**Hand-over after the visit to a university gait laboratory**

The laboratory works with people whose thigh muscles are weak. It wants a soft-actuated knee exoskeleton for the left leg, worn over trousers, with a separate power pack on a 50 mm belt. It lends sets out for stair and walking trials and will take 40 a year.

**What it must do**
- Help straighten the knee: 30 N m rated, 45 N m peak. Bending needs no help.
- Let the leg swing freely at up to 350°/s, carrying a lower leg and boot of 6 kg.
- Move from a straight leg to at least 90° of flexion.
- Keep up with 40 assisted stair steps a minute.
- Run 2.5 hours of mixed walking at a mean 88 W. Their chargers are for 14.8 V lithium packs and have a 5.5 x 2.1 mm plug.

**Fit**
- Girths over trousers: 600 mm high on the thigh, 480 above the knee, 430 below it, 340 above the ankle. Smaller legs must fit too.
- Rigid parts end within 400 mm above and 350 mm below the knee's axis. Nothing rigid sits between the knees.
- Pack within 350 mm wide, 190 deep and 260 high.
- Mass 3.8 kg in all, at most 2.5 kg of it on the leg.

**Safety and surroundings**
- If power fails, the knee must go free.
- A stop button within the wearer's reach, good for a 100 N blow.
- Hard parts that the drive closes on each other leave a finger's room to ISO 13854 (25 mm), or are covered.
- Dry use, 10 to 30 °C.

**Who makes it**

A small-batch prototype workshop. It cuts no steel moulds for this number, and each set is fitted by hand with simple jigs.

## Design

## What the leg asks for

- Peak torque is 45 N m. The 6 kg lower leg, taken at an ankle cuff 269 mm down, needs 6 × 9.81 × 0.269 = 16 N m, so the rated 30 N m leaves help for the climb.
- Cuffs 87 and 268 mm above the knee must pass 45 / 0.181 = 249 N each. Those at 79 and 269 mm below pass 237 N.
- Swing is a different case: almost no torque, but 350°/s.

## Choosing a drive that gives way

| Option | At the brief's limits | Verdict |
|---|---|---|
| Geared motor at the knee | 50:1 needs 0.9 N m at the motor; a free swing spins it at 2,900 rpm | Lighter overall, but hard, and needs a clutch to go free |
| Cable from the pack | 45 N m on a 50 mm radius is 900 N | The sheath pushes as hard against a soft belt |
| Air bellows behind the knee | 1.6 bar on 3,700 mm² at 79 mm | Chosen: soft, straightens only, goes free when vented |

The bellows is narrowest at its end plates, where the liner encloses about 3,700 mm². That gives 3,700 × 79 × 0.1 = 29 N m a bar: 32 N m at 1.1 bar and 47 N m at 1.6 bar. Half the pressure would need a bellows about 150 mm wide instead of 80, which would run into the leg or stand far out.

## Keeping the fan on its hinge

With the leg straight the end plates stand 135° apart. Each takes up to 640 N (0.16 N/mm² on its whole outline of 4,000 mm²), so the bag pushes away from the hinge with 2 × 640 × sin 67.5° = 1,180 N. Four aluminium ribs hold it, each with about 300 N. Their rings lie between a woven outer layer and a liner. The end ribs are forked round the middle ones, so all four ribs share one shaft.

The cloth carries the load; a welded film bladder only holds the air. The cloth is cut for 140°, so it is still slack at 135° and torque holds to the stop.

## One hinge, on the outer side

Hinges on both sides would share the load but put hard parts between the knees. One outer hinge leaves the beams to carry twist, roughly 240 N × 0.1 m = 24 N m between cuffs. Each beam is therefore a nylon box, closed by a screwed cover.

At the pivot a single cheek, if it carried all of this pull, would bend the 12 mm shaft at its face with 1,180 × 23 = 27 N m, or 160 MPa, and tilt in nylon. In a fork with two cheeks the ribs' pull gives about 114 MPa (19.3 N m on 170 mm³), if the cheeks carry all of it. Two 6001 bearings, 49 mm between centres, sit in aluminium sleeves in the thigh's knuckle. The nearer one takes about 400 N from the bellows, and about 1,000 N when the knee lies on its stop at peak torque, under half its static rating of about 2,400 N.

## Stops and fingers

Two rubber pads meet the shin at a radius of 28.3 mm. At 45 N m they share 1,590 N, or 4.1 MPa. They stand 2.5 mm proud in a gap of 2.5 mm, so they touch with the knee straight; pads 2.5 mm thicker would stop it 5° early. Before straight the controller eases the pressure off through the vent valve, so as not to push the knee past. Lugs on the knuckle end flexion at 105°.

A 2.5 mm curved guard covers the stop. Outside it, ledge and shoulder stand 30 mm apart with the leg straight. Should full pressure press the stops in by 5°, the shoulder's front edge, 44 mm from the axis, comes 3.9 mm nearer: 25 mm would shrink to 21 mm, while 30 mm leaves 26 mm, 1 mm of it for the scatter of sintered parts.

## Air, and losing it

Compressors on the leg would add 1.7 kg there, so they ride in the pack with a 0.8 L reservoir. One 8 mm hose and one four-core cable run to the top of the thigh.

- Two compressors give 46 L/min at 2 bar. A step should take about 1.0 L of free air.
- The fill valve is normally closed; vent and dump valves are normally open. The stop switch drops the relay that feeds compressors and valves, so the knee vents.
- A swing displaces 3,700 mm² × 79 mm × 6.1 rad/s = 1.8 L/s. The dump valve sits directly on the bellows' port to pass it; at 0.04 bar the wearer feels 1.2 N m.
- A magnet in the shaft's end turns before a sensor in the thigh. No wire or hose crosses the joint.

A fan draws air through the pack, past the battery first. Stairs take 330 W; in 10 L/s of air that is at most 27 K of warming. The controller throttles the compressors from 50 °C at the cells.

## Pieces for forty sets

| Pieces | Material | Process and what it asks |
|---|---|---|
| Shells, covers, cradle | PA12 | Laser-sintered: powder holes in hollow wings, reamed bearing seats, slotted cover holes |
| Ribs | 7075-T6 | Milled and tumbled, so that edges don't chafe cloth |
| Shaft, pivot cap | Stainless 303 | Turned; the shaft's head is then milled and drilled |
| Sleeves, manifold, port, end stud | 6061-T6 | Turned or milled |
| End plates, clamp rings, chassis, clamps | 5052-H32 | Laser-cut; 2 mm inside radius on plates and chassis |
| Rib bushes, sensor carrier | Acetal | Turned, milled |
| Bellows layers, bag, straps | Fabric | Cut, shaped, sewn with laps |
| Bladder, two halves | Polyurethane film, 0.4 mm (soft PVC stands for it in the program) | Vacuum-formed, welded on a flat fin |
| Pads and seals | Foam, rubber | Cut from sheet |
| Boards | FR4 | Etched and populated |

Bought: bearings, valves, compressors, reservoir, battery, fan, buzzer, fittings, buckles and fasteners.

## Building it and getting back in

1. Weld and leak-test the bladder. Sew both sleeves empty, fit them with the ribs, and draw the rolled bladder in through a clamp ring's window.
2. Clamp on the end plates. Push two bushes through the rib eyes.
3. Slide the shin onto the thigh fully bent, then turn it straight.
4. Bring the bellows in from the rear. Push the shaft through and screw its head to the shin; fit shim, cap and screw. Then screw the end plates to their shells.
5. Fit valves and boards, then close the covers over the webbing's roots.
6. Build the pack on its folded chassis, outside the bag.

For service, the thigh cover opens onto valves and boards. The bellows comes out rearward once the two cloth end tabs, the shaft, the plate screws, the feed elbow, the sensor tube and the dump valve's leads are off.

## Against the brief

| Target | Verdict |
|---|---|
| 30 / 45 N m | To be tested; 32 / 47 N m by calculation at the narrowest section. Toward straight the controller lets it off, how early to be tested |
| 350°/s free swing | To be tested; 1.2 N m drag expected |
| 6 kg lower leg | 16 N m of the rated 30; to be tested with it |
| Straight to 90° | Met: the pads touch with the knee straight, and it bends to 105°. The controller eases off before straight so as not to push the knee past it. How far full pressure pushes it if that fails must be tested on a dummy leg before anyone wears the brace |
| 40 steps a minute | To be tested; air for about 45 at rated torque, but only about 30 at peak. 40 at peak would take 40 × 1.4 = 56 L/min, and so larger compressors: does the laboratory need that? |
| 2.5 h at 88 W, 14.8 V | 14.8 × 15 / 88 = 2.52 h if a new battery gives its full charge: to be tested, with no reserve for ageing. Once it has lost 1% it misses the 2.5 h, so a larger battery must go in, or the laboratory be asked whether a shorter run will do as the battery ages. Stairs alone: 40 minutes; the knee then goes free, so a buzzer on the pack's board sounds from 15% of charge, which leaves 6 minutes or 240 steps to get off them with a new battery. An aged one holds less than is counted, so the buzzer also sounds when the voltage under load falls to 13 V. Whether both come early enough, and are heard over the compressors, to be tested |
| Charger plug | Met: a 5.5 x 2.1 mm jack, which charges the 14.8 V battery at 16.8 V |
| Girths | Laid out for those given; smaller legs to be tested. The ankle strap draws in only about 35 mm, so each set brings a second ankle pad for slimmer legs, 15 mm thick instead of 5, which takes up about 20 mm more. Whether that is enough to be tested by trying on |
| 400 / 350 mm reach | Met: 341 mm to the cable plug's end, 309 mm below |
| Nothing rigid between the knees | Met: only webbing there |
| Pack size | Met: about 316 x 169 x 232 mm over pouch, fittings, loops and handle |
| 50 mm belt | Met: loops 52 mm clear |
| 3.8 kg in all | Missed: about 5.8 kg. Compressors, battery and reservoir alone are 2.8 kg; dropping one compressor would halve the step rate and still miss. Will the laboratory take 5.8 kg, 3.8 kg of it on the belt? |
| 2.5 kg on the leg | About 2.0 kg, to be weighed |
| Free on power loss | Without power the valves rest so that the knee vents; to be tested |
| Stop button, 100 N | Within reach on the belt; a strut props its panel. Strength to be tested |
| ISO 13854 | For driven closing 30 mm as drawn, and 26 mm if the stops give 5°: to be measured on each set, also at full pressure. Missed at the rear folds, which can still nip a finger when the wearer bends the knee: a taut stretch cover must close them off. Its cut and its hold on both shells have to be worked out, and its drag tested |
| 10 to 30 °C, dry | To be tested on a long climb |
| 40 a year, no steel moulds | Met: film and cloth need only simple forms |

The brace is not for kneeling or deep squats.

The model below doesn't have the stretch cover yet. It must be in before a set is released. Of the two ankle pads the model shows only the 5 mm one; the 15 mm one is cut to the same outline.

design.py (build123d, millimetres) builds the pieces and their assembly, and ends with product, the parts list, where each made piece names the folder of its shop programs. Its other words: bodies: what moves as one, the first standing still; joins: how the copies of a body hold; joints: a tree, each at 0 in the pose drawn; stops: copies that meet at the end of a range; cables: drawn only; order: each copy with the way it comes from, and how far; show: about six seconds of the product at work; stands: false if it is held, hung or bolted down; mounted: what a wall, door or bench holds; slack: loose by nature, but captive; slings: cloth or cord fast to two bodies; yearly: how many are made in a year; spec: the ratings, loads, sizes and flows of such a product; drives: what moves each axis; tools: tool points with their payload. Part 1 of 4:

FILE: design.py
"""Pneumatic knee exoskeleton for the left leg, with its power pack."""

import functools
import math
from bisect import bisect
from itertools import accumulate

from build123d import *


# ---------------------------------------------------------------- knee
# Thigh and shin have their origin on the knee's axis: x to the rear, y toward the leg, z up the limb.
KNEE_HEIGHT, THIGH_LEAN, SHIN_LEAN = 505, 9, 1
FLEXION = 105
HUB_R, HUB_EDGE, OUTER_CHEEK = 36, 1.5, (-49.5, -42)
NECK = [(0, 0), (-10, -49), (11, -49), (29, -21)]  # the outer cheek, from the disc to the seat
CHEEK_R, INNER_CHEEK = 31, (16, 26.5)
COLLAR_R, COLLAR_FACE, COLLAR_EDGE = 45, -45, 8
BOWL_R, BOWL_FACET = 44, 5  # the shin's shoulder round the hub
BOWL_TOP, FINGER_GAP, GAP_RESERVE = -8, 25, 5  # the thigh's ledge stays a finger's room (ISO 13854) above that shoulder, even when the stops give 5 degrees and sintered parts scatter
RUN = 0.5  # play between sintered faces that pass each other
KNUCKLE, LEDGE = (OUTER_CHEEK[1] + RUN, INNER_CHEEK[0] - RUN), BOWL_TOP + FINGER_GAP + GAP_RESERVE
KNUCKLE_R, LUG_R, RIB_ROOM_R, RIB_ROOM_HALF = 24, 32, 18, 12
SINTER_PLAY = 0.3  # in seats that are left as sintered
STOP_FACE, STOP_GAP, STOP_PAD, STOP_PADS = -3.5, 2.5, (7.5, 26, 3.5), [(-28.3, -27), (-28.3, 1)]  # rubber of 90 Shore A
STOP_POCKET = 1  # the pads stand out by the gap, so that they meet the shin with the knee straight; the controller eases off before that
GAP_TILT = 13  # ledge, shoulder and stop rise toward the front, so that the guard stays in its slot at full flexion
GUARD_T, GUARD_FROM, GUARD_TO, GUARD_LEAD = 2.5, 176 - GAP_TILT, 292, 0.8  # keeps fingers from the stop; degrees above the rear, and the lead-in of tip and lips
FORK_WAY = (10, 6)  # the shin slides onto the guard's tip from this angle, over this length
BEARING_BORE, BEARING_D, BEARING_W, BEARING_SPLIT = 12, 28, 8, 17.1  # 6001-2RS
SLEEVE_SEAT, SLEEVE_L, SLEEVE_BORE, SLEEVE_FLANGE = 32, 10, 25, (35, 1.5)  # both seats are reamed in one pass
FORK_BORE, HEAD_D, HEAD_FLATS, HEAD_T, HEAD_SCREWS, SPIGOT = 15, 34, 20, 4, (-13, 13), 3  # the shaft's head, screwed to the inner cheek, and the cap's spigot
NOSE_D, NOSE_L, SHIM = 14, 2.5, (6, 12, 0.5)  # the nose centres the sensor; the shim (DIN 988) is chosen to leave the bearings 0.05 of end play
CAP_D, CAP_T, CAP_SCREW, SHAFT_THREAD, SHAFT_DRILL = 24, 2.5, (6, 20), 15, 19
MAGNET_D, MAGNET_T, CAP_CLEAR, LEAD_IN = 8, 3, 6.6, 0.5
SEAT_PLAY, SPIGOT_PLAY, BEARING_TIGHT = 0.1, 0.05, 0.01  # the magnet's bonded seat, slip fits and the outer ring's press fit
SHOULDER_D, SLEEVE_D, BEARING_SEAT = FORK_BORE - SPIGOT_PLAY, SLEEVE_SEAT - SPIGOT_PLAY, BEARING_D - BEARING_TIGHT
SHAFT_END, HEAD_TOP = KNUCKLE[0] - SPIGOT + SHIM[2], INNER_CHEEK[1] + RUN

# ---------------------------------------------------------------- shells
WALL, RIM, COVER_T = 2.5, 36, 3  # RIM is the y of the shells' open side
# Beams: distance from the knee, front, rear, y of the crest, fullness.
THIGH_BEAM = [(-14, -44, 25, -40, 5), (25, -44, 25, -38, 5), (70, -44, 25, -33, 5), (130, -44, 25, -24, 5), (220, -44, 25, -14, 5), (323, -44, 25, -10, 5)]
SHIN_BEAM = [(-4, -45, 16, -45, 5), (40, -45, 14, -45, 5), (85, -45, 4, -41, 5), (130, -45, 1, -29, 5), (180, -45, 1, -12, 5), (240, -45, 1, 1, 5), (309, -45, 1, 6, 5)]
THIGH_FLANK, SHIN_FLANK, BEAM_END = 13, 7, 15
# The end plates lie parallel to two rays of the knee, FAN apart when the leg is straight, and are set back from them.
FAN, MOUTH, PLATE_SET, BULKHEAD, PLATE_LEDGE = 135, 7, 13, 14, 5
# Domes over the plates: depth behind the ray, inner and outer radius, y of the crown, fullness.
HOOD = [(3, 30, 119, -51, 3.2), (18, 29, 122, -51, 3.1), (33, 28, 127, -48, 2.9), (44, 31, 130, -43, 2.7), (53, 44, 126, -34, 2.6), (60, 68, 112, -23, 2.5)]
SEAT = [(3, 27, 115, -51, 4.2), (18, 25, 115, -51, 4.2), (33, 24, 115, -50, 4), (46, 29, 116, -46, 3.6), (56, 46, 118, -39, 3.2), (65, 72, 116, -26, 2.8)]
DOME_WAIST, DOME_BACK = -15, 35.6
# Wings, in plan: start (x, y, heading), then straights and (radius, turn); the outer face lies on that path, and the wing to the left of it.
# leg: the circle of the inner face. flare: how much the root widens, downward and upward, and over how many moves. level: z of the middle.
FRONT_TIP, FRONT_PATH, FRONT_LEG = (-122, 102, -90), [(76, 46), 60], (-41, 112, 73)
THIGH_WING = dict(start=FRONT_TIP, path=[*FRONT_PATH, (76, 28)], leg=FRONT_LEG, flare=(11, 12, 1), corner=13, height=77, level=87, patch=44)
CALF_WING = dict(start=FRONT_TIP, path=[*FRONT_PATH, 14, (50, -24)], leg=FRONT_LEG, flare=(9, 9, 2), corner=15, height=76, level=-79, patch=44)
# The rear wings run on past the middle of the leg, so that they push it straight forward
HIP_WING = dict(start=(6, -8, 52), path=[(60, -16), 33, (63, 40), (190, 14), (80, 14), 20], leg=(-20, 119, 80), flare=(9, 0, 2), corner=14, height=106, level=268, patch=72)
ANKLE_WING = dict(start=(-19, 6, 12), path=[(60, 22), 13, (52, 44), (130, 12), (55, 16), 20], leg=(-31, 96, 53), flare=(0, 8, 2), corner=15, height=77, level=-269, patch=44)
WING_DEPTH, WING_EDGE, WING_SIDE, WING_SKIN, WING_RIB = 35, 9, 4.5, 3.7, 2
PATCH_BEAD = (3, 1.2)  # the raised edge round a rear patch: width and height
# Blends where the domes and wings leave the beams: a point by the crease, width, and the stretch of the crease.
HOOD_BLEND, THIGH_BLEND = ((-16, -27, 111), 10, (0, 1)), ((-33, -10, 87), 7, (0, 1))
SEAT_BLEND, CALF_BLEND, ANKLE_BLEND = ((-27, -41, -69), 12, (0.3, 1)), ((-38, -13, -79), 7, (0, 1)), ((-3, 12, -268), 6, (0, 1))
WING_LINING, ESCAPE_D = 2, 5  # the skin under the pads, and the holes that let the powder out
# The covers close the beams against the cuffs' twist.
THIGH_COVER_SCREWS = [(x, z) for z in range(112, 233, 30) for x in (-37, 18)] + [(-37, 56), (18, 258), (18, 287), (-36, 311), (17, 311)]
SHIN_COVER_SCREWS = [(x, -z) for z in (*range(112, 233, 30), 296) for x in (-38, -6)] + [(-38, -53), (-6, -264)]
COVER_CLEAR = 3.6  # ISO 273 coarse for M3
COVER_ROUND, COVER_SLOT = 75, 1  # holes further than this from the middle of their pattern are so much longer, since sintered lengths scatter
THIGH_RIBS, SHIN_RIBS, CROSS_RIB = (119, 226), (-118, -172, -226), 3  # cross ribs take the wings' edges into the beams
SHELF_X, SHELF_Z, FRAME_WINDOW, FRAME_T = (4, 24), (52, 128), (34, 28), 6
SHIN_COVER_TOP, PADDLE_R = -46, 44
BOSS_D, INSERT_D, INSERT_L, INSERT_HOLE, CLEAR_3 = 8, 4, 5, 7, 3.4  # M3 heat-set inserts

# ---------------------------------------------------------------- straps
WEB_T, STRAP_W, TAB_T, PAD_T = 1.5, 25, 2, 5
HIP_TAB_W, ANKLE_TAB_W, PATCH_LEAD, PATCH_CORNER = 54, 36, 5, 4
ANCHOR_PITCH, ANCHOR_TAIL, CLAMP = 13, 8, (11, 25, 1.5)
ANCHOR_SET, ANCHOR_SQUEEZE = 7, 0.2  # webbing is screwed fast between a cover and its beam's front wall, so that no hardware faces the leg
GRIP_L, GRIP_T, TAIL_LEAD = 120, 1.5, 2.5  # hook tape under each tail; loop tape runs on round the strap
BUCKLE_SET, BUCKLE_SCREWS, BUCKLE_FLOOR, BAR = 47.5, (9, 6), 2, (45, 3, 1.5)  # BAR: ahead, above, radius of the loop's wire
PATCH_SCREWS = (0.84, 18)  # share of the wing's arc, and to each side
KNEE_PAD_D, BEAM_PAD, BEAM_PADS, RIVET_PAD = 60, (36, 246), ((-23, 186), (-24, -178)), (28, 34)
RIVET_PLATE, RIVET_HOLE = (18, 30, 1.5), 3.2  # the rivets clamp a tab between its buckle and this plate

# ---------------------------------------------------------------- bellows
RIB_FIRST, RIB_PITCH = 40, 26  # degrees above level
BELLOWS_IN, BELLOWS_OUT = 33, 119  # at a rib
MID, BELLOWS_HALF = -7, 40  # y of its middle plane, and half its width
BELLOWS_ROUND, LINER_ROUND, END_ROUND = (20, 36), (33, 36), (20, 26)  # inner and outer corners
END_IN, END_OUT, END_COLLAR = 52, 108, 2.6  # at an end plate
# The ends between rib and plate, as they lie slack: share of the way, inner and outer radius. Each has a tuck in its flanks, from (x, z) to (x, z) over its rib.
UPPER_END = dict(rows=((0.32, 36, 108), (0.62, 40, 104), (0.92, 44.5, 105.5)), tuck=((44, 15), (80, 8)))
LOWER_END = dict(rows=((0.28, 35.5, 107), (0.55, 39, 101), (0.82, 45, 103)), tuck=((41, 19), (80, 9)))
FOLD_DEPTH, FOLD_GAP, FOLD_R = 7, 0.6, 1.7  # an end's spare length lies folded over its clamp ring
TUCK_R, LAP, LAP_PLAY = 3.5, 8, 0.05  # every seam is lapped
RING_DEPTH, RING_W, RING_OUTSIDE, RING_INSIDE = 4, 5, (33.05, 118.35), (32.9, 119.1)  # a rib's ring; the radii keep it within the mitred gores
EYE_R, EYE_D, STEM_END, YOKE_HALF, YOKE_FILLET, NOTCH_HALF, CROTCH = 10, 15.5, 26, 17, 4, 19.6, 30  # the eyes hang loose on their bushes, so that each rib lines up with its pull
YOKE_PUNCH, TAPE_START = (20, 27, -3), 36  # the yoke leaves its tunnel through a notch in the end panels (diameter, x, z), or between the ends of the tape
MIDDLE_EYES, END_EYES = [(0.1, 4.1)], [(-9.5, -7), (4.3, 6.8)]  # y of the eyes; the end ribs are forked round the middle ones
BUSH_D, BUSH_BORE, BUSH_L, BUSH_FLANGE, BUSH_LEAD, BUSH_EDGE = 14.9, 12.2, 11.7, (35, 2), 1.2, 0.4  # two bushes line up the eyes, and their flanges seat in the knuckle
# Woven layers: depth under the outside of the gores, of the tapes and end panels that lap them, and at an end plate; thickness; corners.
OUTER = dict(gore=0, lap=0.8, end=0, t=0.8, rounds=BELLOWS_ROUND)
RING = (OUTER["lap"] + OUTER["t"], OUTER["lap"] + OUTER["t"] + RING_DEPTH)
LINER = dict(gore=RING[1] + 0.5, lap=RING[1], end=0.8, t=0.5, rounds=LINER_ROUND)
LAYERS = dict(outer=OUTER, liner=LINER)
# Both woven layers are sleeves with open ends. Their hems are turned in over a ring, whose four studs clamp them to the end plate.
HEM_T, HEM_RING_W, HEM_RING_T, HEM_WINDOW, HEM_STUD_L = LINER["end"] + LINER["t"], 10, 2, (33, 57), 10  # the bladder goes in through the window
FILM_T, FILM_DRAFT, WELD_W, BLADDER_PLEAT = 0.4, 3, 3, (3, 5)  # a pleat under each gore gives it spare length: half its width, and its depth
# Its sections: inner and outer radius, half its width, corners; in the ends, the share of the way from rib to plate comes first.
BLADDER_AT_RIB, BLADDER_AT_FOLD, BLADDER_NOSE = (43.2, 108.6, 33, 26), (63.5, 96.5, 31, 14), (67, 93, 28, 11)
BLADDER_UPPER, BLADDER_LOWER = ((0.45, 43, 100, 33, 24), (0.75, 46.5, 98.5, 34, 22)), ((0.35, 42, 99, 33, 24), (0.65, 45.5, 95, 34, 22))
# A flanged stud clamps each end of the bladder to its plate, beside the fin and over a spacer that leaves it room; the upper one is the port. Thread G1/4
PORT_X, PORT_Y, PORT_D, PORT_PITCH, PORT_BORE, PORT_FLANGE, PORT_L, STUD_L, PORT_PLAIN, PORT_NUT = 79, 14, 13.157, 1.337, 8, (23, 2), 18, 12, 2, (17, 4)
PORT_HOLE, PORT_SPACER, TUBE_D, TUBE_BORE, TUBE_GRIP = 13.5, (21, 4), 8, 5.5, 14  # a push-in takes TUBE_GRIP of its hose
DUMP_D, DUMP_ENDS, DUMP_COIL, DUMP_SLOTS, SWIVEL_L = 21, (-41, 10), -17, (-15, -12, -9), 8  # the dump valve lies across the port
BANJO_H, BANJO_SEAT = 8, 9  # the elbow on its end
EXHAUST_X, EXHAUST_D, EXHAUST_Y = -34.8, 5.5, range(-10, 27, 9)  # the hood's outlets and drains, under the ledge
PLATE_T, PLATE_BEND = 2, 2
FLANGE_Y, FLANGE_X, FLANGE_END, FLANGE_SCREWS, FLANGE_SINK = 31, (69, 91), PLATE_SET + 17, [(x, PLATE_SET + 12) for x in (74, 86)], 1

# ---------------------------------------------------------------- valves and boards in the thigh
BEAM_MIDDLE = (THIGH_BEAM[-1][1] + THIGH_BEAM[-1][2]) / 2
MANIFOLD, MANIFOLD_AT = (44, 14, 50), (BEAM_MIDDLE, 18, 304)
VALVE_X, VALVE_PORTS, VALVE_SCREWS = (-9, 9), (-20, -30), [(-5, -14.5), (5, -36)]  # fill valve, vent valve
VALVE_H, VALVE_END, GALLERY_D, VALVE_PORT_D, GALLERY_END = 15, -62, 4.2, 3, -12
OUTLET_X, MANIFOLD_SCREWS = 4.5, [(-18, -5), (18, -5)]
G_D, G_PITCH, G_DRILL, G_THREAD, G_DEPTH = 9.728, 0.907, 8.8, 8, 10  # G1/8
VALVE_THREAD, VALVE_DRILL, M5_THREAD = 6, 8, 6
SOCKET_AT, SOCKET_WELL, PLUG_L = (BEAM_MIDDLE, 6.5, 319), 14, 22  # M8 panel socket; the plug's nut stands clear of the well
SOCKET_HOLE, SOCKET_FLAT = 8.3, 3.5  # a flat on its barrel keeps it from turning; a socket wrench goes on its nut
LEG_BOARD, LEG_BOARD_AT, LEG_BOARD_SCREWS = (88, 36, 1.6), (BEAM_MIDDLE, 3, 176), [(x, y) for x in (-31, 29) for y in (-14, 14)]
LEG_PLUGS = dict(supply=0, fill=-12, vent=12, angle=-9, dump=9)  # across the board
LEG_SENSOR = (19, -10.5)
FITTING_SEAT, BARB_TIP, SENSE_D, SENSE_WAY = 6, 10, 3.2, (-34, 18, THIGH_RIBS[0])
FEED_AT = (BEAM_MIDDLE + OUTLET_X, MANIFOLD_AT[1] + MANIFOLD[1] / 2)  # the feed hose runs straight down the beam
WELL_BLOCK, WELL_D, SEAL, SEAL_H, DRAIN_D = (38, 20), 15.6, (13, 6), 4, 3  # inlet and silencer stand in wells, sealed from the boards by foam and drained
ANGLE_BOARD, ANGLE_SCREWS, ANGLE_PADS = (28, 22, 1), [(-10.5, 0), (10.5, 0)], 8
ANGLE_FACE = HEAD_TOP + NOSE_L + 1 + 1.75  # air gap and the height of the chip
CARRIER, CARRIER_Y, CARRIER_SCREWS, CARRIER_RELIEF = (44, 24), (HEAD_TOP + 0.05, 34.5), (-18, 18), (8, 4.5, 2)  # relief for the soldered leads: half its width, its edge and its depth
CARRIER_FLOAT = 4.4  # its screws' holes in the cover are wide, so that the shaft centres it

# ---------------------------------------------------------------- power pack: origin under the middle of the bag's front
BAG_AT, BAG, BAG_CORNER, BAG_EDGES, CLOTH = (209, 195, 0), (282, 160, 206), 45, (40, 25), 1
ZIP, ZIP_CHAIN, ZIP_GAP, ZIP_SLIDERS = (14, 40), (22, 29), (84, 156), (-88, -66)
BAG_SEAM, BELT_LOOPS, BELT_LOOP_Z = 10, (-70, 70), 160  # the back's seam allowance; a belt carries the pack on the hip
FRONT_SEAM, POCKET_TOP, BINDING_W = 73, 90, 12
WELT_AT, WELT_W = (88, 88), 4  # a welt runs down the side panel from this x and z
END_POCKET = (24, 12, 104)  # how far it wraps, bottom and top
POUCH, POUCH_AT = (84, 70, 18), (98, 147)
HANDLE_Y, HANDLE_HALF, HANDLE_W, HANDLE_RISE = 52, 94, 20, [(16, 60), 14, (9, -120), 14, (16, 60)]
LID_STRAP_X, LID_STRAP_END, STRAP_TAB_Z = (111, 127), 128, (138, 154)
FLOOR_PAD, SHEET_T, SHEET_BEND = (184, 84, 6), 2, 2
CHASSIS_HALF, CHASSIS_FRONT, CHASSIS_BACK, CHASSIS_TOP = 94, 30, 148, 193
WINDOW_CORNER = 10
BACK_WINDOWS = [(-2, 141, 124, 74), (30, 56, 56, 64), (-48, 56, 60, 36)]  # middle and size
FLOOR_WINDOWS = [(-48, 117, 70, 32), (42, 122, 70, 22), (-61, 63, 36, 46), (42, 77, 84, 26)]
PANEL_X, PANEL_Z, PANEL_FRONT, PANEL_LINE = 131, (38, 157), 16, 28
PANEL_HOLES = dict(stop=(112, 126, 16), charge=(PANEL_LINE, 96, 8), socket=(PANEL_LINE, 117, 8), air=(PANEL_LINE, 140, 12))  # y, z and thread
STRUT_FOOT, STRUT_W, STRUT_SLOPE, STRUT_LUG, STRUT_RIVET = (78, 40), 16, 50, 14, 6  # props the panel's free corner from the floor
STOP_DEPTH, STOP_HEAD, STOP_CLEAR, ELBOW_DEPTH, ELBOW_BEND, ELBOW_SEAT, PLUG_BEND, PLUG_TAIL = 20, (30, 16, 24), 20, FITTING_SEAT + TUBE_GRIP, 19, 10, 18, 18
FAN_AT, FAN_SIZE, FAN_PITCH, FAN_T, FAN_HUB, GRILLE_T, GRILLE_RINGS = (88, 74), 60, 50, 25, 30, 1.6, (20, 36, 52)
VENT_D, FAN_COLLAR, FAN_COLLAR_T = 57, (42, 127), 10  # air comes in behind the left mesh pocket, passes the battery first, and leaves behind the right one
COMPRESSORS, COMPRESSOR_PORTS, COMPRESSOR_H, MOUNT_PITCH, MOUNT_H = [(14, 77), (70, 77)], (-35, -52), 78, (28, 44), 8  # outlet, inlet
MOTOR_D, MOTOR_END, MOTOR_Z, CRANKCASE, CRANKCASE_H = 48, 48, 26, (-61, -14), 54
PUMP_LOOP, CHECK_BEND, CHECK_SEAT = 64, 14, 9  # each pump hose cools the air in a loop of this span on its way to the check valve
TANK_D, TANK_ENDS, TANK_Z, TANK_BOSS, TANK_STRAPS, TANK_STRAP, TANK_FOOT = 72, (-126, 96), PANEL_HOLES["air"][1], 4, (-78, 75), (16, 1), 47
TANK_PAD, TANK_SQUEEZE = (16, 24, 3), 0.6  # rubber between reservoir and wall, which the clamps squeeze
TANK_PORTS = dict(relief=56, sensor=-24, first=COMPRESSORS[0][0] - PUMP_LOOP, outlet=32, second=COMPRESSORS[1][0] - PUMP_LOOP, drain=-104)
BATTERY, BATTERY_AT, BATTERY_STRAP_W = (88, 66, 76), (-70, 63), 20
BATTERY_PLUG, BATTERY_PLUG_AT = (26, 10, 8), (26, -12)
CRADLE_FLOOR, CRADLE_H, CRADLE_SCREWS, CRADLE_POCKETS = 8, 20, (-16, 34), 56
PACK_BOARD, PACK_BOARD_AT, STANDOFF = (84, 68, 1.6), (-48, 52), 8
PACK_BOARD_SCREWS = [(x, y) for x in (-38, 38) for y in (-30, 30)]
PACK_PLUGS = dict(battery=-25.5, first=-10, second=3, fan=14.5, leg=26.5)  # along the board's upper edge
PACK_PLUG_ROW, PACK_SENSOR, CLINCH_HOLE, CLEAR_4 = 28, (22, -16), 4.2, 4.5
BUZZER, BUZZER_AT = (12, 9.5), (-22, -14)  # warns before the battery is empty and the knee goes free
STOP_PLUG, HEAT_PLUG, CHARGE_PLUG = (28, 16), (37, 15), (-3.9, -1.6)  # the stop switch, the thermistors and the charge jack
HOSE_WAY = [(325, 235, 275), (225, 240, 430), (160, 150, 760), (75, 56, 884)]  # from the pack to the thigh

KNEE = Pos(0, 0, KNEE_HEIGHT)
THIGH, SHIN, PACK = KNEE * Rot(0, THIGH_LEAN, 0), KNEE * Rot(0, SHIN_LEAN, 0), Pos(BAG_AT)
FLEXED = THIGH_LEAN - SHIN_LEAN
RIB_ANGLES = [RIB_FIRST - k * RIB_PITCH for k in range(4)]
UPPER_SPAN, LOWER_SPAN = FAN / 2 - THIGH_LEAN - RIB_ANGLES[0], FAN / 2 + SHIN_LEAN + RIB_ANGLES[-1]
GORE_LEAN = math.cos(math.radians(RIB_PITCH / 2))
PORT_SEAT, PLATE_BACK = PLATE_SET - PORT_SPACER[1] - FILM_T, PLATE_SET + PLATE_T
RING_FACE = PLATE_SET - HEM_T - HEM_RING_T
LEDGE_BACK, END_MIDDLE, TILTED = PLATE_BACK + PLATE_LEDGE, (END_IN + END_OUT) / 2, Rot(0, GAP_TILT, 0)
DUMP_H = (PORT_X * math.cos(math.radians(FAN / 2)) - FEED_AT[0]) / math.sin(math.radians(FAN / 2)) - PLATE_BACK - PORT_NUT[1]
FOLD_FOOT = RING_FACE - HEM_T - FOLD_GAP - FOLD_R - 0.2
COVER_FACE = RIM + COVER_T
BASE_Z = CLOTH + FLOOR_PAD[2]
DECK, BACK_WALL = BASE_Z + SHEET_T, CHASSIS_BACK - SHEET_T
TANK_GAP = TANK_PAD[2] - TANK_SQUEEZE
TANK_Y = BACK_WALL - TANK_GAP - TANK_D / 2
YOKE_FOOT, ON_MID = RING_OUTSIDE[0] + RING[0], Pos(0, MID, 0)
LOW, EVERY = (Align.CENTER, Align.CENTER, Align.MIN), (-400, 400)
TO_LEG, FROM_LEG, OVER = Rot(-90, 0, 0), Rot(90, 0, 0), Rot(180, 0, 0)  # z turned toward +y, -y and -z


# ================================================================ shapes and paths
def side(y):
    """The plane of the side view at y: its x and y are the limb's x and z, and it faces away from the leg."""
    return Plane.XZ.offset(-y)


def ray(angle):
    """A frame whose x runs out from the knee's axis, so many degrees above the rear, and whose z turns on upward."""
    return Rot(0, -angle, 0)


def block(x, y, z):
    """A box between two values of each coordinate."""
    return Solid.make_box(abs(x[1] - x[0]), abs(y[1] - y[0]), abs(z[1] - z[0]), Plane((min(x), min(y), min(z))))


def drum(radius, y0, y1, x=0, z=0):
    """A cylinder across the leg."""
    return Pos(x, 0, z) * Solid.make_cylinder(radius, abs(y1 - y0), side(max(y0, y1)))


def rod(d, z0, z1):
    """A cylinder on z."""
    return Solid.make_cylinder(d / 2, abs(z1 - z0), Plane.XY.offset(min(z0, z1)))


def turned(*outline):
    """A solid of revolution about z from its corners (diameter, z)."""
    with BuildPart() as part:
        with BuildSketch(Plane.XZ):
            Polygon(*[(d / 2, z) for d, z in outline], align=None)
        revolve(axis=Axis.Z)
    return part.part


def drilled(d, depth):
    """A blind hole down from z = 0, with the point of a 140 degree drill."""
    return turned((0, 0), (0, -depth - d / 2 * math.tan(math.radians(20))), (d, -depth), (d, 0))


def countersunk(d, depth, clear):
    """The hole for an ISO 10642 screw, down from z = 0."""
    return turned((0, 1), (0, -depth), (clear, -depth), (clear, clear / 2 - 1.12 * d), (2.24 * d, 0), (2.24 * d, 1))


def countersunk_slot(d, depth, clear, travel):
    """The same hole, drawn out along y."""
    hole = countersunk(d, depth, clear)
    with BuildPart() as slot:
        extrude((hole & Face.make_rect(4 * d, 4 * depth, Plane.XZ)).face(), amount=travel / 2, both=True)
        with Locations((0, -travel / 2), (0, travel / 2)):
            add(hole)
    return slot.part


def flipped(shape):
    """From the thigh's side of the knee to the shin's."""
    return shape.mirror(Plane.XY)


def step(move, share=1):
    """Where a straight, or a bend (radius, turn) with left turns positive, leads in plan."""
    if isinstance(move, tuple):
        return Pos(0, math.copysign(*move)) * Rot(0, 0, move[1] * share) * Pos(0, -math.copysign(*move))
    return Pos(move * share, 0)


def poses(path, start=(0, 0, 0)):
    """Place and heading at the start of a path and after each of its moves."""
    return list(accumulate(map(step, path), Location.__mul__, initial=Location((start[0], start[1], 0), start[2])))


def along(path, move, share):
    """Place and heading part of the way through one move of a path."""
    return poses(path)[move] * step(path[move], share)


def belt(start, lead, wheels, last_turn):
    """The path from a pose, straight for lead, then round wheels (x, y, radius; negative for a right turn). The first wheel is only a radius."""
    centre = (start * Pos(lead, wheels[0])).position
    wheels, heading, path = [(centre.X, centre.Y, wheels[0]), *wheels[1:]], start.orientation.Z, [lead]
    for (x0, y0, r0), (x1, y1, r1) in zip(wheels, wheels[1:]):
        apart = math.hypot(x1 - x0, y1 - y0)
        leaving = math.degrees(math.atan2(y1 - y0, x1 - x0) - math.asin((r1 - r0) / apart))
        path += [(r0, (leaving - heading) % 360), math.sqrt(apart**2 - (r1 - r0) ** 2)]
        heading = leaving
    return [*path, (abs(wheels[-1][2]), last_turn)]


def run(move):
    """The length of a move."""
    return math.radians(abs(move[1])) * move[0] if isinstance(move, tuple) else move


def part_of(path, start, end):
    """A path between two lengths from its start."""
    marks = [0, *accumulate(map(run, path))]
    shares = [(min(b, end) - max(a, start)) / (b - a) for a, b in zip(marks, marks[1:])]
    return [(move[0], move[1] * share) if isinstance(move, tuple) else move * share for move, share in zip(path, shares) if share > 1e-6]


def back_along(path, out):
    """The way back beside a path, so far out on its right."""
    return [(move[0] + out * math.copysign(1, move[1]), -move[1]) if isinstance(move, tuple) else move for move in reversed(path)]


def band(path, near, far, width):
    """A strip that follows a path, from near to far on its left, width high."""
    point = lambda pose, left: (pose * Pos(0, left)).position
    with BuildPart() as part:
        with BuildSketch():
            with BuildLine():
                for k, move in enumerate(path):
                    for left in (near, far):
                        spots = [point(along(path, k, share), left) for share in (0, 0.5, 1)]
                        ThreePointArc(*spots) if isinstance(move, tuple) else Line(spots[0], spots[2])
                for end in (Location(), poses(path)[-1]):
                    Line(point(end, near), point(end, far))
            make_face()
        extrude(amount=width / 2, both=True)
    return part.part


def strip(path, thickness, width, holes=(), corners=(0, 0), near=0):
    """Webbing, foam or sheet bent along a path. holes: (move, share, across); corners: radii at its start and end."""
    with BuildPart() as part:
        add(band(path, near, thickness, width))
        for end, radius in zip((Location(), poses(path)[-1]), corners):
            if radius:
                fillet([part.edges().sort_by_distance((end * Pos(0, (near + thickness) / 2, z)).position)[0] for z in (-width / 2, width / 2)], radius)
        for move, share, across in holes:
            add(along(path, move, share) * Pos(0, 0, across) * drum(CLEAR_3 / 2, -1, thickness + 1), mode=Mode.SUBTRACT)
    return part.part


def section(x, y0, y1, z0, z1, n, mid, slope, side):
    """The outline across X at x: y0 to y1 wide at height mid, z0 to z1 high. n: 2 an ellipse, 3 full, 6 nearly square; (above, below) if they differ. Both halves lean in from mid by slope, the draft."""
    y, half, edges = (y0 + y1) / 2, (y1 - y0) / 2, []
    for high, power in zip((z1 - mid, z0 - mid), n if isinstance(n, tuple) else (n, n)):
        if abs(high) < 1e-6:
            edges.append(Edge.make_line((x, y1, mid), (x, y0, mid)))
            continue
        lean = min(slope * abs(high), 0.6 * half)
        turns = [k * math.pi / 400 for k in range(401)]
        rise = [abs(math.sin(t)) ** (2 / power) if 0 < k < 400 else 0 for k, t in enumerate(turns)]
        fine = [Vector(x, y + (half - lean * r) * math.copysign(abs(math.cos(t)) ** (2 / power), math.cos(t)), mid + high * r) for t, r in zip(turns, rise)]
        run = [0, *accumulate((b - a).length for a, b in zip(fine, fine[1:]))]
        spots = [(bisect(run, s := run[-1] * k / 12) - 1, s) for k in range(1, 12)]
        points = [fine[0], *(fine[i] + (fine[i + 1] - fine[i]) * ((s - run[i]) / (run[i + 1] - run[i])) for i, s in spots), fine[-1]]
        ways = [Vector(0, -lean, way * high).normalized() * (run[-1] / 12) for way in (1, -1)]
        edges.append(Edge.make_spline(points, ways, parameters=list(range(13)), scale=False))
    return Wire([edges[side < 0], Edge.make_line((x, y0, mid), (x, y1, mid))] if side else edges)


def rounded(s, depth, how):
    """Rows that close the end s over depth: a "dome", a barrel about "y" or "z" (which narrows at its tip, for draft), or "flat" with an edge of that radius."""
    x, y0, y1, z0, z1, n, mid = s
    y, out = (y0 + y1) / 2, []
    for f in (0.12, 0.2, 0.3, 0.4, 0.5, 0.6, 0.7, 0.8, 0.87, 0.93, 0.97, 0.99, 1):
        fy, fz = {"dome": (f, f), "y": (1, f), "z": (f, 1 - (1 - f) ** 4 * 1.3), "flat": (1, 1)}[how]
        edge = abs(depth) * (1 - f) * (how == "flat")
        out.append((x + depth * (1 - math.sqrt(1 - f * f)), y + (y0 - y) * fy + edge, y + (y1 - y) * fy - edge, mid + (z0 - mid) * fz + edge, mid + (z1 - mid) * fz - edge, n, mid))
    return out


def even(rows):
    """Rows at even steps, on curves that pass through the given ones and never overshoot them: a loft through uneven sections bulges."""
    flat = [(*r[:5], *(r[5] if isinstance(r[5], tuple) else (r[5], r[5])), r[6]) for r in rows]
    steps = [math.hypot(b[0] - a[0], max(abs(v - u) for u, v in zip(a[1:5], b[1:5]))) for a, b in zip(flat, flat[1:])]
    rates = [[(v - u) / h for u, v in zip(a, b)] for a, b, h in zip(flat, flat[1:], steps)]
    slopes = [rates[0], *([2 * p * q / (p + q) if p * q > 0 else 0 for p, q in zip(a, b)] for a, b in zip(rates, rates[1:])), rates[-1]]
    out, count = [], min(max(round(sum(steps) / 15), 20), 40)
    for i in range(count):
        s, k = i * sum(steps) / (count - 1), 0
        while k < len(steps) - 1 and s > steps[k]:
            s, k = s - steps[k], k + 1
        t, h = s / steps[k], steps[k]
        r = [(1 + 2 * t) * (1 - t) ** 2 * a + t * (1 - t) ** 2 * h * p + t * t * (3 - 2 * t) * b + t * t * (t - 1) * h * q for a, b, p, q in zip(flat[k], flat[k + 1], slopes[k], slopes[k + 1])]
        out.append((*r[:5], (r[5], r[6]), r[7]))
    return out


def laid(rows, wall, start, end, past):
    rows = [(*r[:5], r[5] if len(r) > 5 else 2.5, r[6] if len(r) > 6 else (r[3] + r[4]) / 2) for r in rows]
    if wall:
        slope = lambda k, i: (rows[min(k + 1, len(rows) - 1)][i] - rows[max(k - 1, 0)][i]) / (rows[min(k + 1, len(rows) - 1)][0] - rows[max(k - 1, 0)][0])
        rows = [(r[0], *(r[i] + wall * math.hypot(1, slope(k, i)) * (1 if i % 2 else -1) for i in range(1, 5)), *r[5:]) for k, r in enumerate(rows)]
    for way, how in ((1, start), (-1, end)):
        first, rest = (rows[0], rows[1:]) if way > 0 else (rows[-1], rows[-2::-1])
        first = (first[0] + way * (wall if how else -past * bool(wall)), *first[1:])
        rows = ((rounded(first, way * max(how[0] - wall, 1), how[1]) if how else [first]) + rest)[::way]
    return even(rows)


def body(rows, wall=0.0, start=None, end=None, side=0, past=1.0, draft=1.5, at=Plane.XY):
    """A smooth solid along X through rows (x, y0, y1, z0, z1, n, mid); n and mid may be left off; mid = z0 (a flat bottom) is for solid bodies with square or dome ends only.
    start, end: (depth, "dome", "y", "z" or "flat") closes that end inside the first or last x, round or with an edge radius, and the next row lies further in than depth; None cuts it square and leaves it open.
    With wall: the room inside, which runs past an open end. side: 1 or -1 gives only what lies above or below mid; a room then reaches 1 past it, so that a half shell is the one less the other. at: where X, Y and Z lie."""
    rows = [(*r[:6], r[6] - side * bool(wall)) for r in laid(rows, wall, start, end, past)]
    near = [(rows[max(k - 1, 0)], rows[min(k + 1, len(rows) - 1)]) for k in range(len(rows))]
    steep = [min(math.hypot(1, max(abs(b[1] - a[1]), abs(b[2] - a[2])) / (b[0] - a[0])), 4) for a, b in near]
    return Solid.make_loft([at * section(*r, math.tan(math.radians(draft)) * s, side) for r, s in zip(rows, steep)])


# ================================================================ cuffs: where patches, buckles, straps and pads lie
def wing_poses(wing):
    return [Pos(0, 0, wing["level"]) * pose for pose in poses(wing["path"], wing["start"])]


def anchor_pitch(width):
    return max(ANCHOR_PITCH, width - 2 * ANCHOR_TAIL)


def anchor_holes(move, at, length, width=STRAP_W):
    return [(move, at / length, way * anchor_pitch(width) / 2) for way in (-1, 1)]


def rear_patch(wing):
    path = [PATCH_LEAD, *wing["path"][2:]]
    return dict(path=path, thickness=WEB_T, width=wing["patch"], holes=anchor_holes(len(path) - 1, path[-1] - ANCHOR_TAIL, path[-1]), corners=(PATCH_CORNER, 0))


def patch_place(wing):
    """Where a wing's black patch starts."""
    return wing_poses(wing)[0] if wing["start"] == FRONT_TIP else wing_poses(wing)[2] * Pos(-PATCH_LEAD, 0)


def buckle_tab(bend, length, width):
    path = [19, bend, length]
    rivets = [(2, (1 + BUCKLE_SCREWS[0]) / length, way * BUCKLE_SCREWS[1]) for way in (-1, 1)]
    return dict(path=path, thickness=TAB_T, width=width, holes=anchor_holes(0, ANCHOR_TAIL, path[0], width) + rivets, corners=(0, 6))


def anchor_place(wing):
    """Where webbing starts under a cover, heading forward."""
    front = (THIGH_BEAM if wing["level"] > 0 else SHIN_BEAM)[-1][1]
    return Location((front + ANCHOR_SET + ANCHOR_TAIL, RIM, wing["level"]), 180)


def buckle_place(wing, tab=None):
    """A buckle's frame: x toward its loop, z away from the leg."""
    if tab:
        return anchor_place(wing) * poses(tab["path"])[2] * Pos(1, TAB_T) * TO_LEG
    return wing_poses(wing)[1] * Pos(BUCKLE_SET, 0) * Rot(0, 0, 180) * TO_LEG


def strap_place(wing):
    """Where a strap starts: under the cover beside a front wing, or on the tip of a rear wing."""
    return anchor_place(wing) if wing["start"] == FRONT_TIP else wing_poses(wing)[-1] * Pos(-2 * ANCHOR_TAIL, -WEB_T)


def cuff(wing, wheels, tab=None, surplus=0):
    """A strap from its anchor round the leg, through the buckle's loop and back as a tail, with its tapes. A surplus is doubled back and stands off."""
    bar = (buckle_place(wing, tab) * Pos(BAR[0], 0, BAR[1])).position
    root, lead = ([], 2 * ANCHOR_TAIL + 1) if tab else ([ANCHOR_TAIL + ANCHOR_SET - 0.3, (COVER_T / 2, -180)], BEAM_PAD[0] + 1)
    *standing, turn = belt(strap_place(wing) * poses(root)[-1], lead, [*wheels, (bar.X, bar.Y, -BAR[2])], -180)
    tail = part_of(back_along(standing, 2 * GRIP_T), 0, TAIL_LEAD + GRIP_L + 8)
    if surplus:
        tail += [(2 * WEB_T, 180), *part_of(back_along(tail, -4 * WEB_T), 0, surplus), (12, -55), 10]
    path = [*root, *standing, turn, *tail]
    tapes = [dict(path=part_of(back_along(standing[1 if tab else 2:], out), TAIL_LEAD, TAIL_LEAD + length), thickness=GRIP_T, width=STRAP_W) for out, length in ((0, math.inf), (GRIP_T, GRIP_L))]
    under_tail = strap_place(wing) * poses([*root, *standing, turn, *part_of(tail, 0, TAIL_LEAD)])[-1]
    return dict(strap=dict(path=path, thickness=WEB_T, width=STRAP_W, holes=anchor_holes(0, ANCHOR_TAIL, path[0])), loop=tapes[0], hook=tapes[1],
                loop_place=under_tail * Pos(0, -2 * GRIP_T), hook_place=under_tail * Pos(0, -GRIP_T))


def pad(wing, headings):
    return dict(path=[(wing["leg"][2], headings[1] - headings[0])], thickness=PAD_T, width=wing["height"] - 6)


def pad_place(wing, headings):
    x, y, radius = wing["leg"]
    return Location((x, y, wing["level"]), headings[0]) * Pos(0, -radius)


FRONT_PATCH = dict(path=FRONT_PATH, thickness=WEB_T, width=THIGH_WING["patch"], corners=(0, PATCH_CORNER),
                   holes=[hole for way in (-1, 1) for hole in ((0, PATCH_SCREWS[0], way * PATCH_SCREWS[1]), (1, (BUCKLE_SET - BUCKLE_SCREWS[0]) / FRONT_PATH[1], way * BUCKLE_SCREWS[1]))])
HIP_PATCH, ANKLE_PATCH = rear_patch(HIP_WING), rear_patch(ANKLE_WING)
HIP_TAB, ANKLE_TAB = buckle_tab((40, -10), 40, HIP_TAB_W), buckle_tab((20, -50), 38, ANKLE_TAB_W)
FRONT_WHEEL = (FRONT_TIP[0] + FRONT_PATH[0][0], FRONT_TIP[1], FRONT_PATH[0][0] + WEB_T)
HIP_CUFF = cuff(HIP_WING, [66, (-77, 121, 76)], HIP_TAB, surplus=42)
THIGH_CUFF = cuff(THIGH_WING, [52, (-22, 110, 68), FRONT_WHEEL], surplus=52)
CALF_CUFF = cuff(CALF_WING, [40, (-30, 98, 58), (-66, 108, 57), FRONT_WHEEL])
ANKLE_CUFF = cuff(ANKLE_WING, [38, (-49, 99, 46)], ANKLE_TAB)
CUFFS = dict(Hip=(THIGH, HIP_WING, HIP_CUFF), Thigh=(THIGH, THIGH_WING, THIGH_CUFF), Calf=(SHIN, CALF_WING, CALF_CUFF), Ankle=(SHIN, ANKLE_WING, ANKLE_CUFF))
PAD_HEADINGS = dict(front=(-81, -6), hip=(36, 104), ankle=(39, 107))  # front: from the wing's tip to the beam; hip and ankle: from the beam to the wing's tip
FRONT_PAD, HIP_PAD, ANKLE_PAD = pad(CALF_WING, PAD_HEADINGS["front"]), pad(HIP_WING, PAD_HEADINGS["hip"]), pad(ANKLE_WING, PAD_HEADINGS["ankle"])
END_TAB = dict(path=[9, (10, -35), 6], thickness=1, width=14)
THIGH_ANCHORS, SHIN_ANCHORS = [(THIGH_WING, THIGH_CUFF["strap"]), (HIP_WING, HIP_TAB)], [(CALF_WING, CALF_CUFF["strap"]), (ANKLE_WING, ANKLE_TAB)]


def hole_places(place, piece, left=0):
    """The frames of a strip's holes, z toward its right-hand side."""
    return [place * along(piece["path"], move, share) * Pos(0, left, across) * FROM_LEG for move, share, across in piece["holes"]]


def wing_inserts(wing, patch):
    return hole_places(patch_place(wing), patch, WEB_T)


def anchor_inserts(anchors):
    return [place for wing, web in anchors for place in hole_places(anchor_place(wing), web, web["thickness"] - ANCHOR_SQUEEZE)[:2]]


def anchor_screws(anchors):
    return [(place.position.X, place.position.Z) for place in anchor_inserts(anchors)]


def anchor_block(wing, web, reach, depths):
    """A box as wide as a piece of webbing, along it from its start and between two depths under the rim."""
    return anchor_place(wing) * block(reach, depths, (-web["width"] / 2 - RUN, web["width"] / 2 + RUN))


def anchor_ledges(anchors):
    return [anchor_block(wing, web, (ANCHOR_TAIL - BOSS_D / 2, 20), (-2, web["thickness"] + INSERT_HOLE + 1.5)) for wing, web in anchors]


def anchor_rebates(anchors):
    return [anchor_block(wing, web, (0, ANCHOR_TAIL + ANCHOR_SET + COVER_T + RUN), (-12, web["thickness"] - ANCHOR_SQUEEZE)) for wing, web in anchors]


# ================================================================ shells
def beam(rows, way, flank, wall=0.0):
    """A limb's beam, up (1) or down (-1) from the knee; with a wall, the room inside it, open at the rim."""
    frame = Plane((0, RIM, 0), x_dir=(0, 0, way), z_dir=(0, -1, 0))
    rows = [(x, *sorted((-way * front, -way * rear)), crest - RIM, RIM - crest, full, 0) for x, front, rear, crest, full in rows]
    return body(rows, wall, end=(BEAM_END, "flat"), side=1, draft=flank, at=frame) - block(EVERY, EVERY, (way * (rows[-1][0] - wall - 0.2), way * 400))


def dome(rows, wall=0.0):
    """The dome over the upper end plate; with a wall, the room inside it."""
    frame = Plane(ray(FAN / 2) * Plane((0, 0, 0), x_dir=(0, 0, 1), z_dir=(0, -1, 0)).location)
    rows = [(depth - wall * (depth == rows[-1][0]), -outer, -inner, -DOME_BACK, -crown, full, -DOME_WAIST) for depth, inner, outer, crown, full in rows]
    return body(rows, wall, past=0, draft=0, at=frame)


def wing_section(pose, low, high):
    with BuildSketch(Plane(pose * Plane.YZ.location)) as outline:
        with Locations((WING_DEPTH / 2, (high - low) / 2)):
            RectangleRounded(WING_DEPTH, low + high, WING_EDGE)
    return outline.sketch


def wing_body(start, path, leg, flare, corner, height, level, patch):
    """A cuff wing: swept along its path, widened at the root, shaped to the leg, and hollowed to a box of two cells."""
    front, rows, frames, marks = start == FRONT_TIP, THIGH_BEAM if level > 0 else SHIN_BEAM, poses(path, start), [0, *accumulate(map(run, path))]
    plain, root = (marks[-1 - flare[2]], marks[-1]) if front else (marks[flare[2]], 0)
    widening = lambda k, share: max((marks[k] + share * run(path[k]) - plain) / (root - plain), 0) ** 2
    with BuildPart() as wing:
        for k, move in enumerate(path):
            if widening(k, 0.5):
                loft([wing_section(frames[k] * step(move, share), *[height / 2 + extra * widening(k, share) for extra in flare[:2]]) for share in (0, 0.25, 0.5, 0.75, 1)])
            elif isinstance(move, tuple):
                revolve(wing_section(frames[k], height / 2, height / 2), Axis((frames[k] * Pos(0, move[0])).position, (0, 0, 1)), move[1])
            else:
                extrude(wing_section(frames[k], height / 2, height / 2), amount=move)
        add(Pos(leg[:2]) * rod(2 * leg[2], -height, height), mode=Mode.SUBTRACT)
        with BuildSketch(Plane((frames[0] if front else frames[-1] * Rot(0, 0, 180)) * FROM_LEG)):
            with Locations((corner / 2 - 1, 0)):
                Rectangle(corner + 2, height + 2)
            with Locations((2 * corner - 0.3, 0)):
                RectangleRounded(4 * corner, height + 0.6, corner, mode=Mode.SUBTRACT)
        extrude(amount=30, both=True, mode=Mode.SUBTRACT)
        # The cells leave bosses for the inserts of buckle and patch.
        wide, ends = height / 2 - WING_SIDE - WING_RIB / 2, (corner, marks[-1]) if front else (marks[1], marks[-2])
        reach = lambda length: poses(part_of(path, 0, length), start)[-1]
        cell = reach(ends[0]) * band(part_of(path, *ends), WING_SKIN, WING_DEPTH + 3, wide) - Pos(leg[:2]) * rod(2 * (leg[2] + WING_LINING), -height, height)
        cell -= block((rows[-1][1] - 6, rows[-1][2] + 3), (RIM - 6, 90), EVERY)
        bosses = [frames[1] * Pos(BUCKLE_SET - BUCKLE_SCREWS[0], 0) * block((-4.5, 4.5), (0, 11), (-11, 11)),
                  *[place * rod(BOSS_D, -WING_DEPTH, 0) for place in hole_places(frames[0], FRONT_PATCH)[::2]]] if front else []
        escapes = [reach(ends[0] + share * (ends[1] - ends[0])) * drum(ESCAPE_D / 2, WING_SKIN + 1, WING_DEPTH) for share in ((0.1, 0.5) if front else (0.45, 0.9))]
        for way in (-1, 1):
            shift = Pos(0, 0, way * (wide + WING_RIB) / 2)
            add([shift * cell - bosses, *[shift * escape for escape in escapes]], mode=Mode.SUBTRACT)
        if not front:
            add(block((-200, rows[-1][2] - 15), EVERY, EVERY), mode=Mode.SUBTRACT)
        add(block((rows[-1][1] - 0.3, rows[-1][2] + 0.3), (RIM - 0.2, 70), EVERY), mode=Mode.SUBTRACT)
    return Pos(0, 0, level) * wing.part


def blend(first, second, near, width, stretch):
    """A cove in the crease between two bodies. It dies away at both ends."""
    crease = new_edges(first, second, combined=first + second).sort_by_distance(near)[0].trim(*stretch)
    skins, sections = [solid.faces().sort_by_distance(crease @ 0.5)[0] for solid in (first, second)], []
    for k in range(13):
        spot, fade = crease @ (k / 12), abs(k / 6 - 1) ** 4
        normals = [skin.normal_at(spot) for skin in skins]
        out, plane = (normals[0] + normals[1]).normalized(), Plane(spot, z_dir=crease % (k / 12))
        flanks = [(other - normal * normal.dot(other)).normalized() * width * (1 - fade / 2) for normal, other in (normals, normals[::-1])]
        feet = [(skin.closest_points(spot + flank)[0] - out * (0.2 + 2 * fade)).project_to_plane(plane) for skin, flank in zip(skins, flanks)]
        corner, root = [(spot - out * (depth + 2 * fade)).project_to_plane(plane) for depth in (0, 2)]
        sections.append(Face(Wire([Edge.make_bezier(feet[0], corner, feet[1]), Edge.make_line(feet[1], root), Edge.make_line(root, feet[0])])))
    with BuildPart() as cove:
        loft(sections)
    return cove.part

def collar():
    """The thigh's shoulder round the hub."""
    with BuildPart() as part:
        add(drum(COLLAR_R, COLLAR_FACE, RIM))
        fillet(part.edges().sort_by(Axis.Y)[0], COLLAR_EDGE)
    return part.part


def bowl():
    """The shin's shoulder round the hub, flush with the disc and faceted at its edge."""
    with BuildPart() as part:
        add(drum(BOWL_R, OUTER_CHEEK[0], RIM))
        chamfer(part.edges().sort_by(Axis.Y)[0], BOWL_FACET)
    return part.part


def guard():
    """A curved tongue, flush with the hub's rim, that covers the stop as the knee bends and runs in a slot of the shin."""
    with BuildPart() as part:
        with BuildSketch(Plane(ray(GUARD_FROM))):
            with Locations((HUB_R - GUARD_T / 2, sum(KNUCKLE) / 2)):
                Rectangle(GUARD_T, KNUCKLE[1] - KNUCKLE[0])
        revolve(axis=-Axis.Y, revolution_arc=GUARD_TO - GUARD_FROM)
        chamfer(part.edges().filter_by(Axis.Y).sort_by(Axis.X)[-2:], GUARD_LEAD)
    return part.part


def guard_slot():
    """The guard's way through the shin; both lips flare at its mouth."""
    spot = lambda radius, angle: tuple(Vector(radius, 0).rotate(Axis.Z, angle))[:2]
    with BuildPart() as slot:
        with BuildSketch(side(INNER_CHEEK[0])):
            Circle(HUB_R + RUN)
            Circle(HUB_R - GUARD_T - RUN, mode=Mode.SUBTRACT)
            for radius, top, way in ((HUB_R + RUN, BOWL_TOP, 1), (HUB_R - GUARD_T - RUN, STOP_FACE - STOP_GAP, -1)):
                lip = 180 - GAP_TILT - math.degrees(math.asin(top / radius))
                Polygon(*[spot(radius - way * RUN, lip - 1), spot(radius + way * GUARD_LEAD, lip - 1), spot(radius + way * GUARD_LEAD, lip), spot(radius - way * RUN, lip + 4)][::way], align=None)
        extrude(amount=INNER_CHEEK[0] - OUTER_CHEEK[1])
    return slot.part


def before(depth, angle=FAN / 2):
    """All that lies on the bellows' side of a plane so far behind the upper plate's ray."""
    return ray(angle) * block((-70, 140), (-60, RIM + 5), (depth - 120, depth))


def oval(inner, outer, inset=0, rounds=END_ROUND):
    """The bellows' section between two radii."""
    with BuildSketch() as outline:
        with Locations(((inner + outer) / 2, 0)):
            Rectangle(outer - inner - 2 * inset, 2 * (BELLOWS_HALF - inset))
        fillet(outline.vertices().group_by(Axis.X)[-1], rounds[1] - inset)
        fillet(outline.vertices().group_by(Axis.X)[0], rounds[0] - inset)
    return outline.sketch


def hem_studs():
    """A stud in the middle of each corner of the clamp ring."""
    corners = ((END_IN + END_ROUND[0], END_ROUND[0], 135), (END_OUT - END_ROUND[1], END_ROUND[1], 45))
    spots = [(Location((x, BELLOWS_HALF - radius, 0), angle) * Pos(radius - HEM_T - HEM_RING_W / 2, 0)).position for x, radius, angle in corners]
    return [(spot.X, way * spot.Y) for spot in spots for way in (-1, 1)]


def hem_holes():
    """What is punched in a hem: three holes that make its window, and one for each stud."""
    wide, long = HEM_WINDOW
    return [(END_MIDDLE, way * (long - wide) / 2, wide) for way in (-1, 0, 1)] + [(*spot, CLEAR_3) for spot in hem_studs()]


def plate_outline(play=0, lead=0):
    """The flat of an end plate, up to where its flange bends."""
    with BuildSketch() as outline:
        add(ON_MID * oval(END_IN, END_OUT + lead, -play))
        with Locations((0, FLANGE_Y - PLATE_T - PLATE_BEND + play)):
            Rectangle(300, 20, align=(Align.CENTER, Align.MIN), mode=Mode.SUBTRACT)
    return outline.sketch


def socket_wall():
    """The wall round a sunk end plate, and the ledge behind it."""
    with BuildPart() as wall:
        extrude(ON_MID * oval(END_IN, END_OUT + 2, -PLATE_LEDGE), amount=LEDGE_BACK)
    return ray(FAN / 2) * wall.part


def plate_socket():
    """What an end plate takes out of its shell: it slides in from the rear, onto a ledge. It is sunk, so that the ribs clear its clamp ring at full flexion."""
    with BuildPart() as socket:
        loft([ON_MID * oval(END_IN - 4, END_OUT + 1.5 + PLATE_SET / 2, -0.6), ON_MID * Pos(0, 0, PLATE_SET) * oval(END_IN - 1, END_OUT + 1.5, -0.6)])
        extrude(plate_outline(0.3, 1.5), amount=PLATE_BACK)
        # The ledge leaves the corners free for the nuts and the dump valve.
        with BuildSketch():
            add(plate_outline(0.3, 1.5))
            with Locations((END_MIDDLE, MID)):
                Rectangle(END_OUT - END_IN - 2 * PLATE_LEDGE, 2 * (BELLOWS_HALF - PLATE_LEDGE), mode=Mode.INTERSECT)
        extrude(amount=LEDGE_BACK + 1)
        add(block((FLANGE_X[0] - 1, FLANGE_X[1] + 13.5), (20, FLANGE_Y), (0, LEDGE_BACK + 1)))
        for x, z in FLANGE_SCREWS:
            add(Pos(x, RIM - FLANGE_SINK, z) * TO_LEG * countersunk(3, RIM - FLANGE_Y, CLEAR_3))
    return ray(FAN / 2) * socket.part


def flange_pad():
    return ray(FAN / 2) * block((FLANGE_X[0] - 1, FLANGE_X[1] + 1), (FLANGE_Y, RIM), (MOUTH, FLANGE_END))


def cover_lugs(screws, middle):
    """Lugs on the side walls, for the cover's inserts."""
    return [shape for x, z in screws for shape in (drum(BOSS_D / 2, RIM - INSERT_HOLE - 1.5, RIM + 2, x, z),
                                                   block((x, x + math.copysign(9, x - middle)), (RIM - INSERT_HOLE - 1.5, RIM + 2), (z - 3.8, z + 3.8)))]


def cover_inserts(screws):
    return [Pos(x, RIM, z) * TO_LEG for x, z in screws]


def cover_outline(rows, way, knee_end):
    front, rear, end = rows[-1][1] + 0.3, rows[-1][2] - 0.3, way * (rows[-1][0] - 0.3)
    with BuildSketch() as outline:
        with Locations(((front + rear) / 2, (end + knee_end) / 2)):
            Rectangle(rear - front, abs(end - knee_end))
        fillet(outline.vertices().group_by(Axis.Y)[-(way > 0)], BEAM_END)
    return outline.sketch


def patch_recess(wing, patch):
    path = [*patch["path"][:-1], patch["path"][-1] + 0.3] if wing["start"] == FRONT_TIP else [patch["path"][0] + 0.3, *patch["path"][1:]]
    if wing["start"] == FRONT_TIP:
        return patch_place(wing) * Pos(-2, 0) * strip([2, *path], WEB_T, patch["width"] + 0.8, corners=patch["corners"], near=-2)
    return patch_place(wing) * Pos(-0.3, 0) * strip([*path[:-1], path[-1] + 2], WEB_T, patch["width"] + 0.8, corners=patch["corners"], near=-2)


def patch_bead(wing, patch):
    wide, high = PATCH_BEAD
    path = [patch["path"][0] + wide, *patch["path"][1:-1]]
    return patch_place(wing) * Pos(-wide, 0) * strip(path, 1, patch["width"] + 2 * wide, corners=(PATCH_CORNER + wide, 0), near=-high)


ON_MANIFOLD = Pos(MANIFOLD_AT)
ON_LEG_BOARD = Plane(LEG_BOARD_AT, x_dir=(0, 0, 1), z_dir=(0, 1, 0)).location
ON_ANGLE_BOARD = Pos(0, ANGLE_FACE + ANGLE_BOARD[2], 0) * FROM_LEG
MANIFOLD_INSERTS = [ON_MANIFOLD * Pos(x, 0, z) * TO_LEG for x, z in MANIFOLD_SCREWS]
BOARD_INSERTS = [ON_LEG_BOARD * Pos(x, y) for x, y in LEG_BOARD_SCREWS]
HEAD_INSERTS = [Pos(0, HEAD_TOP - HEAD_T, z) * TO_LEG for z in HEAD_SCREWS]
THIGH_INSERTS = [*cover_inserts(THIGH_COVER_SCREWS), *anchor_inserts(THIGH_ANCHORS), *MANIFOLD_INSERTS, *BOARD_INSERTS, *wing_inserts(THIGH_WING, FRONT_PATCH), *wing_inserts(HIP_WING, HIP_PATCH)]
SHIN_INSERTS = [*cover_inserts(SHIN_COVER_SCREWS), *anchor_inserts(SHIN_ANCHORS), *HEAD_INSERTS, *wing_inserts(CALF_WING, FRONT_PATCH), *wing_inserts(ANKLE_WING, ANKLE_PATCH)]
SLEEVES = [Pos(0, KNUCKLE[0], 0) * FROM_LEG, Pos(0, KNUCKLE[1], 0) * TO_LEG]
ON_WELLS, LEAD_WAY, RIB_WAY = ON_MANIFOLD * Pos(0, MANIFOLD[1] / 2), (-18, -11), (-18, -8)
WELL_DRAINS = [(BEAM_MIDDLE + x, MANIFOLD_AT[2] + SEAL_H + DRAIN_D) for x in VALVE_X]


def cross_rib(z, top=RIM + 2, thick=CROSS_RIB):
    return block((-60, 60), (-60, top), (z - CROSS_RIB / 2, z - CROSS_RIB / 2 + thick))


def rib_frame_window():
    with BuildPart() as window:
        with BuildSketch(Plane.XY.offset(THIGH_RIBS[1])):
            with Locations((BEAM_MIDDLE, LEG_BOARD_AT[1])):
                RectangleRounded(*FRAME_WINDOW, 4, align=(Align.CENTER, Align.MIN))
        extrude(amount=FRAME_T, both=True)
    return window.part


def thigh_room():
    """The hollow of the thigh, round its bulkhead, cross ribs, lugs and bosses."""
    with BuildPart() as room:
        add(beam(THIGH_BEAM, 1, THIGH_FLANK, WALL))
        add(dome(HOOD, WALL))
        add(drum(COLLAR_R - WALL, KNUCKLE[0] + WALL, RIM - WALL))
        add([before(BULKHEAD), socket_wall()], mode=Mode.SUBTRACT)
        add(TILTED * block((-60, 60), (-60, 60), (-60, LEDGE + 6)), mode=Mode.SUBTRACT)
        add(drum(CHEEK_R + RUN + WALL, -60, 60), mode=Mode.SUBTRACT)
        add(drum(HUB_R + RUN + WALL, -60, KNUCKLE[0] + WALL), mode=Mode.SUBTRACT)
        add(cover_lugs(THIGH_COVER_SCREWS, BEAM_MIDDLE) + anchor_ledges(THIGH_ANCHORS), mode=Mode.SUBTRACT)
        # A shelf carries the rear wall's load past the hood's mouth.
        add(block(SHELF_X, (FLANGE_Y, RIM + 2), SHELF_Z), mode=Mode.SUBTRACT)
        # The lower rib shuts the hood, with its exhaust, off from the boards; the upper one is a frame round hoses and leads.
        add(cross_rib(THIGH_RIBS[0]) - [Pos(*FEED_AT, THIGH_RIBS[0]) * rod(TUBE_D + 1, -9, 9), Pos(SENSE_WAY) * rod(SENSE_D + 1.3, -9, 9)], mode=Mode.SUBTRACT)
        add(cross_rib(THIGH_RIBS[1], thick=FRAME_T) - rib_frame_window(), mode=Mode.SUBTRACT)
        add([place * rod(BOSS_D, -40, 0) for place in MANIFOLD_INSERTS + BOARD_INSERTS], mode=Mode.SUBTRACT)
        add(Pos(SOCKET_AT) * rod(SOCKET_WELL + 2 * WALL, -WALL, 20), mode=Mode.SUBTRACT)
        add(ON_WELLS * block((-WELL_BLOCK[0] / 2, WELL_BLOCK[0] / 2), (-WELL_BLOCK[1] / 2 + 0.5, 20), (SEAL_H, 30)), mode=Mode.SUBTRACT)
    return room.part
